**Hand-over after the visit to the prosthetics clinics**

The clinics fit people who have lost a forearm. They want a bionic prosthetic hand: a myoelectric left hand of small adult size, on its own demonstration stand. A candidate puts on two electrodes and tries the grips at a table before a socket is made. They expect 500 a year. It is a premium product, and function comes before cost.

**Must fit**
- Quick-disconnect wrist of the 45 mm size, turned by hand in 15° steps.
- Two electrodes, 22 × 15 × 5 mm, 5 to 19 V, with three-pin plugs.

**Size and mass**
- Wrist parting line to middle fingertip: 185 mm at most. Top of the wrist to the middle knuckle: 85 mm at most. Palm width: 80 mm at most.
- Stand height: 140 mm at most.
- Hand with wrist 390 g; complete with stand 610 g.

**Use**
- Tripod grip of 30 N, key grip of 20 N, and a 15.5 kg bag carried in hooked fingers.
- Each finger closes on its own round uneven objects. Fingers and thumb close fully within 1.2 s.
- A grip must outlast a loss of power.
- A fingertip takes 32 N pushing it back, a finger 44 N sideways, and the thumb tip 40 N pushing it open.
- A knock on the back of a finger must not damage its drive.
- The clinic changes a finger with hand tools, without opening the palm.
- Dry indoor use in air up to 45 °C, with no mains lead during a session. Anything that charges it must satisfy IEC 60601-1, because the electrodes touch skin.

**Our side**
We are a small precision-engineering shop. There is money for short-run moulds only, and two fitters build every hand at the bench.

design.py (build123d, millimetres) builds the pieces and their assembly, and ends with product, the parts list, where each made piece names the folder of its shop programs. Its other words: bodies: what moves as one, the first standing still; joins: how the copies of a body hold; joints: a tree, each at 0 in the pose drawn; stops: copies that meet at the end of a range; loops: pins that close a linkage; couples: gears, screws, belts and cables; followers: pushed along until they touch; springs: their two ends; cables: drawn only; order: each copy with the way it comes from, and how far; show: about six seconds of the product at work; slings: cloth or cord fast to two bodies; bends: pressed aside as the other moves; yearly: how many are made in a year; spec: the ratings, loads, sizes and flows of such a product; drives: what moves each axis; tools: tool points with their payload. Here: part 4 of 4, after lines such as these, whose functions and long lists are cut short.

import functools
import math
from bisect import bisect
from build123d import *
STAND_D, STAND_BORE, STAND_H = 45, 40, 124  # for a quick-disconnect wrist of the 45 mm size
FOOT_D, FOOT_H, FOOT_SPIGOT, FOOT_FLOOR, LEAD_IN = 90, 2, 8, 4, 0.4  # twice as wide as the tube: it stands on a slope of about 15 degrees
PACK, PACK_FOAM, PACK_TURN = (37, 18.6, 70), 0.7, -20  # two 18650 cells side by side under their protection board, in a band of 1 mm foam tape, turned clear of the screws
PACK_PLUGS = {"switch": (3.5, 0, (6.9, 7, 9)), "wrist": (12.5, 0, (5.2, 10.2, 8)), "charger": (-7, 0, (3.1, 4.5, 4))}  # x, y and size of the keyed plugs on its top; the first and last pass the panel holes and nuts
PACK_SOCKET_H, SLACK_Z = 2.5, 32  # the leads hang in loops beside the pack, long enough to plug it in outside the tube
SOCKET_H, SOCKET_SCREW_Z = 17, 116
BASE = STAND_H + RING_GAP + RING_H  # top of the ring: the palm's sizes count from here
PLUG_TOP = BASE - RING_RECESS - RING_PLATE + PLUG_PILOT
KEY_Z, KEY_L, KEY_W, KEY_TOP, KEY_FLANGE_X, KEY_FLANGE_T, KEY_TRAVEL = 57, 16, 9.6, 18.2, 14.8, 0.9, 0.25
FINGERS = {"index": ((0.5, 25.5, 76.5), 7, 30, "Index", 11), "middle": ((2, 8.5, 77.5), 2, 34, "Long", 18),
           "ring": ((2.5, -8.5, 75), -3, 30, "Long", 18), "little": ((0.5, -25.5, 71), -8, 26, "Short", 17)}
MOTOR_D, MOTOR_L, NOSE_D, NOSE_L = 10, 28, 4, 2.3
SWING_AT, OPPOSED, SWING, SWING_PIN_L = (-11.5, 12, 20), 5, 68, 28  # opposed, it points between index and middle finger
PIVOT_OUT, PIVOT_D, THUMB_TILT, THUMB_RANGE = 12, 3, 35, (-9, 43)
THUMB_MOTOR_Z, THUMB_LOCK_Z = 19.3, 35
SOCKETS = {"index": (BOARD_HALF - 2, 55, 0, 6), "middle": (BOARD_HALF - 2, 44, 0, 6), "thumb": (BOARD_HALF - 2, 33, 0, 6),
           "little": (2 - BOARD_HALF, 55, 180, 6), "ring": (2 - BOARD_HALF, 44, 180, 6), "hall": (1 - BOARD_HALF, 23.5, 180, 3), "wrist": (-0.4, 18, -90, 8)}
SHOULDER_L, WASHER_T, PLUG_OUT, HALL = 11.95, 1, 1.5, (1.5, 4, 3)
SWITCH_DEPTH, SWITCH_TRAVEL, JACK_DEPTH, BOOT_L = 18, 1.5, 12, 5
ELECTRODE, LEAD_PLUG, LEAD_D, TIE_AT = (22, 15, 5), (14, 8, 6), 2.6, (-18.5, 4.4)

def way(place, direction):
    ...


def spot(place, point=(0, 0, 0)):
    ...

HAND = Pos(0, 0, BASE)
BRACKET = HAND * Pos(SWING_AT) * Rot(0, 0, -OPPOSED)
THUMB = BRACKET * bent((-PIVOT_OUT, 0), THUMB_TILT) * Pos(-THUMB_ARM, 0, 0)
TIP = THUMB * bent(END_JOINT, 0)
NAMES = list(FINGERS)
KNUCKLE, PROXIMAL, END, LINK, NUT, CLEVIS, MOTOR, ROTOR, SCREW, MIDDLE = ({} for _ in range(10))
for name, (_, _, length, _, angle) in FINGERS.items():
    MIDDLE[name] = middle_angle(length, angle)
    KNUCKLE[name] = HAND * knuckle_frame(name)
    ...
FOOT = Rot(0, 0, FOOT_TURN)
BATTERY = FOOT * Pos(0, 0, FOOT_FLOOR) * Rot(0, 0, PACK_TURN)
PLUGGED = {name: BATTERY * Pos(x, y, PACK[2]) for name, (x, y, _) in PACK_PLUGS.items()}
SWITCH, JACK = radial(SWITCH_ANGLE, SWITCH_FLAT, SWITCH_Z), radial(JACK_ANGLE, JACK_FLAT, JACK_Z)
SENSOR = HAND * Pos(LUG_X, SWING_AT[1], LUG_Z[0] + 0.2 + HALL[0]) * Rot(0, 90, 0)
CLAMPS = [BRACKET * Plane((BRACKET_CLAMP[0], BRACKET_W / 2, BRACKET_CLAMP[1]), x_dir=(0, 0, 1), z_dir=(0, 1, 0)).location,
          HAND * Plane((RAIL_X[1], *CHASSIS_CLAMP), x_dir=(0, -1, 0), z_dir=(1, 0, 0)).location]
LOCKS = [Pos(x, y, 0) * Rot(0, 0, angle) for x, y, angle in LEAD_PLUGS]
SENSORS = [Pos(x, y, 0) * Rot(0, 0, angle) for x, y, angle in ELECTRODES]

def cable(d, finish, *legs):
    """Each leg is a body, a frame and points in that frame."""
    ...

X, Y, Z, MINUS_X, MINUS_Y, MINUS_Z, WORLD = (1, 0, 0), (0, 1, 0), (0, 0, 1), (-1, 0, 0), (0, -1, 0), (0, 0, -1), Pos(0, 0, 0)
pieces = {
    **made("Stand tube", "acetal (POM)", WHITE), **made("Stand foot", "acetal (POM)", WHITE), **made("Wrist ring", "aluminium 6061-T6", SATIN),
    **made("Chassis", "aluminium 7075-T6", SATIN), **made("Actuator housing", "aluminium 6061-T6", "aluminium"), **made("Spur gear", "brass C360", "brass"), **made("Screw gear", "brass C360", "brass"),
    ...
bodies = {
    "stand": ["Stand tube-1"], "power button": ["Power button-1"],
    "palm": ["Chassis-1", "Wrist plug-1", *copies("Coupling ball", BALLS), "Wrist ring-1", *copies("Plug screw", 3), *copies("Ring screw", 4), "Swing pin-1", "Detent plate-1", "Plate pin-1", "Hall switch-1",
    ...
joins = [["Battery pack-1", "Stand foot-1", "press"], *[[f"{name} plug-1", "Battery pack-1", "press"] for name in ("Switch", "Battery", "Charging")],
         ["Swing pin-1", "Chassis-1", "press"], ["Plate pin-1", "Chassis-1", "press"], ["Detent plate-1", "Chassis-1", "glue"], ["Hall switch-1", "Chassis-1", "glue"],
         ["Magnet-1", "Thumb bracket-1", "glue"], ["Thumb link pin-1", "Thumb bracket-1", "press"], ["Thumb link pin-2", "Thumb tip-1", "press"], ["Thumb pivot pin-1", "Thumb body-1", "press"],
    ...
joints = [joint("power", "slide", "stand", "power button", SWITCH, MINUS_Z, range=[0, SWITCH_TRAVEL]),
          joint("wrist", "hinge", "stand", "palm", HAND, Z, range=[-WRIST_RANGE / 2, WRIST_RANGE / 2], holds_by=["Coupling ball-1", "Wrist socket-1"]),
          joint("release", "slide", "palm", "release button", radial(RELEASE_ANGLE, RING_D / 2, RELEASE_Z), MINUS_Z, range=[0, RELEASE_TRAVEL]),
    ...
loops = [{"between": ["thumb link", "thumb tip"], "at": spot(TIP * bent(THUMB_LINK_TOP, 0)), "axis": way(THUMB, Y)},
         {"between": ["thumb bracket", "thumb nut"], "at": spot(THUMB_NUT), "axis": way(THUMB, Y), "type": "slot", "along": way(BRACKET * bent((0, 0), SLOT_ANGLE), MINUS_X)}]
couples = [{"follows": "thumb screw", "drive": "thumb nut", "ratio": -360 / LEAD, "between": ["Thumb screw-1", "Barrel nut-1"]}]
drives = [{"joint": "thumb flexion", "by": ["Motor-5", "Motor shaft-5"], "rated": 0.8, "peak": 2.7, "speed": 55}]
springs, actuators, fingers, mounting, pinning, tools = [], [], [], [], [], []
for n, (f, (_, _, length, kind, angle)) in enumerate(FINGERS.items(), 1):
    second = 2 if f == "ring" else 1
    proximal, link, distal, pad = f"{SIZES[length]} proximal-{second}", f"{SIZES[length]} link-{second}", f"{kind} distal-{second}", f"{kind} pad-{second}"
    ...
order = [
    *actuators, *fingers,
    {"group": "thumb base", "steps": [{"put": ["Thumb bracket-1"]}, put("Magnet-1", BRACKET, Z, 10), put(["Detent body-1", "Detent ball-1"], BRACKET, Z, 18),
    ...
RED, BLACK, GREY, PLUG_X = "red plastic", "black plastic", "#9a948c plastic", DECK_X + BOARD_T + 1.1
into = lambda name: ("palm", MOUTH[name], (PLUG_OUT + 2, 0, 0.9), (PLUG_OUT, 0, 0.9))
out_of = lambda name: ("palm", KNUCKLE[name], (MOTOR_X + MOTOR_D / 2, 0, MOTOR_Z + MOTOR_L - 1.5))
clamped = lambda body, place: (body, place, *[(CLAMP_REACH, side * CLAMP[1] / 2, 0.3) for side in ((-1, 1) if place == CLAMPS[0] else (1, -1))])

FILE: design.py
from_pack = lambda name: ("stand", PLUGGED[name], (0, 0, PACK_PLUGS[name][2][2]))
slack = lambda a, b, y: ("stand", BATTERY, (a, y, PACK[2]), (a, y, SLACK_Z + abs(a - b) / 2), ((a + b) / 2, y, SLACK_Z), (b, y, SLACK_Z + abs(a - b) / 2), (b, y, PACK[2]))
on_table = lambda z, *points: ("stand", WORLD, *[(x, y, z) for x, y in points])
UNDER_SOCKET = STAND_H - SOCKET_H
down_the_stand = lambda x: ("stand", FOOT, (x, -12, UNDER_SOCKET), (x, -13.5, 85), (x, -13, 13), (x, -13.6, 6.4), (x, TIE_AT[0] + 2, TIE_AT[1]), (x, *TIE_AT), (x, -STAND_D / 2, TIE_AT[1]))
cables = [
    cable(1.6, RED, from_pack("switch"), ("stand", BATTERY, (3, -1.7, 83.5), (1, -7.5, 84.5), (-0.5, -11.7, 79)), slack(-0.5, -11.5, -12),
          ("stand", BATTERY, (-11, -11.5, 85)), ("stand", SWITCH, (0, -0.8, -SWITCH_DEPTH - BOOT_L - 6), (0, 0, -SWITCH_DEPTH - BOOT_L))),
    cable(1.6, RED, from_pack("wrist"), ("stand", BATTERY, (12.5, 1.7, 82), (12.5, 7.5, 83), (12.5, 12, 78)), slack(12.5, 2.5, 12.5),
          ("stand", BATTERY, (1, 13.5, 80), (-4, 13.5, 92), (-5, 11, UNDER_SOCKET - FOOT_FLOOR))),
    cable(1, BLACK, from_pack("charger"), ("stand", BATTERY, (-7, 1.5, 76), (-7, 7, 75.5)), slack(-7, -0.5, 11),
          ("stand", BATTERY, (-0.5, 9.7, 77), (-0.3, 5, 80), (-2, 1.5, 80)), ("stand", JACK, (0, 0, -JACK_DEPTH - BOOT_L))),
    cable(LEAD_D, "black rubber", down_the_stand(-1.4), on_table(TIE_AT[1], (-17, -38)), on_table(3, (-11, -62), (30, -106), (42, -135), (19, -154), (-9, -157), (-43, -129)),
          on_table(1.4, (-58, -117), (-92, -97), (-125, -71), (-148, -79), (-153, -118), (-146, -154)), ("stand", LOCKS[0], (-LEAD_PLUG[0] / 2, 0, 2.5))),
    cable(LEAD_D, "black rubber", down_the_stand(1.4), on_table(TIE_AT[1], (-14, -38)), on_table(3, (-8.5, -60.5), (32.5, -104.5), (45, -136), (20, -157), (-9.5, -160), (-45, -131.5)),
          on_table(1.4, (-59, -120), (-91, -111), (-108, -132), (-94, -159), (-68, -169), (-57, -152)), ("stand", LOCKS[1], (-LEAD_PLUG[0] / 2, 0, 2.5))),
    cable(1.6, GREY, ("stand", LOCKS[0], (LEAD_PLUG[0] / 2, 0, 2.5)), on_table(0.9, (-122, -185), (-96, -184), (-52, -191), (-21, -168)), on_table(6, (-8, -158), (6, -148)), ("stand", SENSORS[0], (-ELECTRODE[0] / 2, 0, 2.5))),
    cable(1.6, GREY, ("stand", LOCKS[1], (LEAD_PLUG[0] / 2, 0, 2.5)), on_table(5, (-62.7, -120.5), (-64, -113)), on_table(0.9, (-62, -93)), ("stand", SENSORS[1], (-ELECTRODE[0] / 2, 0, 2.5))),
    cable(3.6, BLACK, ("palm", HAND, (0, -0.9, PLUG_TOP - BASE), (1.8, -0.9, 0.8), (7, -0.8, 5.6), (12, -0.3, 10.5), (PLUG_X, SOCKETS["wrist"][0], SOCKETS["wrist"][1] - PLUG_OUT))),
    cable(0.6, GREY, out_of("index"), ("palm", HAND, (10.5, 23.3, 60.5), (12.6, 21.5, 56.5)), into("index")),
    cable(0.6, GREY, out_of("middle"), ("palm", HAND, (9.9, 9.5, 59), (9.7, 18.5, 47), (11.5, 20.6, 44.8)), into("middle")),
    cable(0.6, GREY, out_of("ring"), ("palm", HAND, (10.1, -9.5, 56.5), (9.7, -18.5, 47), (11.5, -20.6, 44.8)), into("ring")),
    cable(0.6, GREY, out_of("little"), ("palm", HAND, (10.5, -23.3, 56), (12.6, -21.5, 55.3)), into("little")),
    # the thumb's lead bows over the pivot, and again from clamp to clamp, which are farthest apart with the thumb opposed
    cable(0.6, GREY, ("thumb", THUMB, (MOTOR_D / 2, 1.5, THUMB_MOTOR_Z + MOTOR_L - 1.5), (6.6, 2.7, 40.5), (6.6, 2.7, 15), (7.6, 2.7, 11.5)),
          ("thumb bracket", BRACKET, (-18, 1.9, 7), (-10.6, 4.5, 5.5), (-8.6, 5.9, 3.1)), clamped("thumb bracket", CLAMPS[0]), ("thumb bracket", BRACKET, (3.2, 6.3, 0)),
          ("palm", HAND, (-2.4, 18.4, 17.5), (3.2, 19.5, 18.4)), clamped("palm", CLAMPS[1]), ("palm", HAND, (7.2, 21.2, 30.1), (11.1, 22, 32.1)), into("thumb")),
    cable(0.6, GREY, ("palm", SENSOR, (HALL[0] / 2, 0, HALL[2])), ("palm", HAND, (1.5, 11, 25), (6.5, 3, 24.8), (9.5, -10, 22.5), (9.9, -19, 22.5), (11.5, -20.9, 23.1)), into("hall"))]

bend = lambda *angles: {f"{f} knuckle": angle - FINGERS[f][4] for f, angle in zip(NAMES, angles)}
product = {
    "name": "Myoelectric prosthetic hand on its demonstration stand", "yearly": 500, "pieces": pieces, "bodies": bodies, "joins": joins, "joints": joints, "loops": loops, "couples": couples,
    "followers": [{"joint": "detent", "between": ["Detent ball-1", "Detent plate-1"], "toward": -1}],
    "stops": [{"joint": "thumb swing", "at": at, "between": ["Thumb bracket-1", "Chassis-1"]} for at in (0, SWING)],
    "bends": [["Palm gaiter-1", "Thumb body-1"], ["Thumb gaiter-1", "Thumb bracket-1"]],
    "slings": [["Thumb gaiter-1", "palm", "thumb"]],  # its flange is bonded to the palm and its sleeve to the thumb; the folds take up swing and flexion
    "springs": springs, "drives": drives, "cables": cables, "order": order, "tools": tools,
    "show": [{"move": {**bend(0, 0, 0, 0), "thumb flexion": THUMB_RANGE[0], "program key": KEY_TRAVEL}, "seconds": 0.5},  # open
             {"move": {**bend(50, 50, 80, 80), "thumb flexion": 6, "program key": 0}, "seconds": 1},  # tripod
             {"move": {**bend(5, 5, 5, 5), "thumb flexion": THUMB_RANGE[0]}, "seconds": 0.9},
             {"move": {"thumb swing": SWING, "wrist": 60}, "seconds": 0.9}, {"move": bend(55, 70, 75, 75), "seconds": 0.8}, {"move": {"thumb flexion": 24}, "seconds": 0.5},  # key grip
             {"move": {**bend(*(f[4] for f in FINGERS.values())), "thumb flexion": 0}, "seconds": 0.8}, {"move": {"thumb swing": 0, "wrist": 0}, "seconds": 0.9}],
    "spec": {"grams": 390 + 220, "volts": 7.4, "loads": [
        {"on": "Index distal-1", "newtons": 32, "way": way(END["index"], X), "at": spot(END["index"], (-2.2, 0, 30))},
        {"on": "Index distal-1", "newtons": 44, "way": way(END["index"], MINUS_Y), "at": spot(END["index"], (2, 5, 12))},
        {"on": "Thumb tip-1", "newtons": 40, "way": way(TIP, MINUS_X), "at": spot(TIP, (2, 0, 12))}]}}
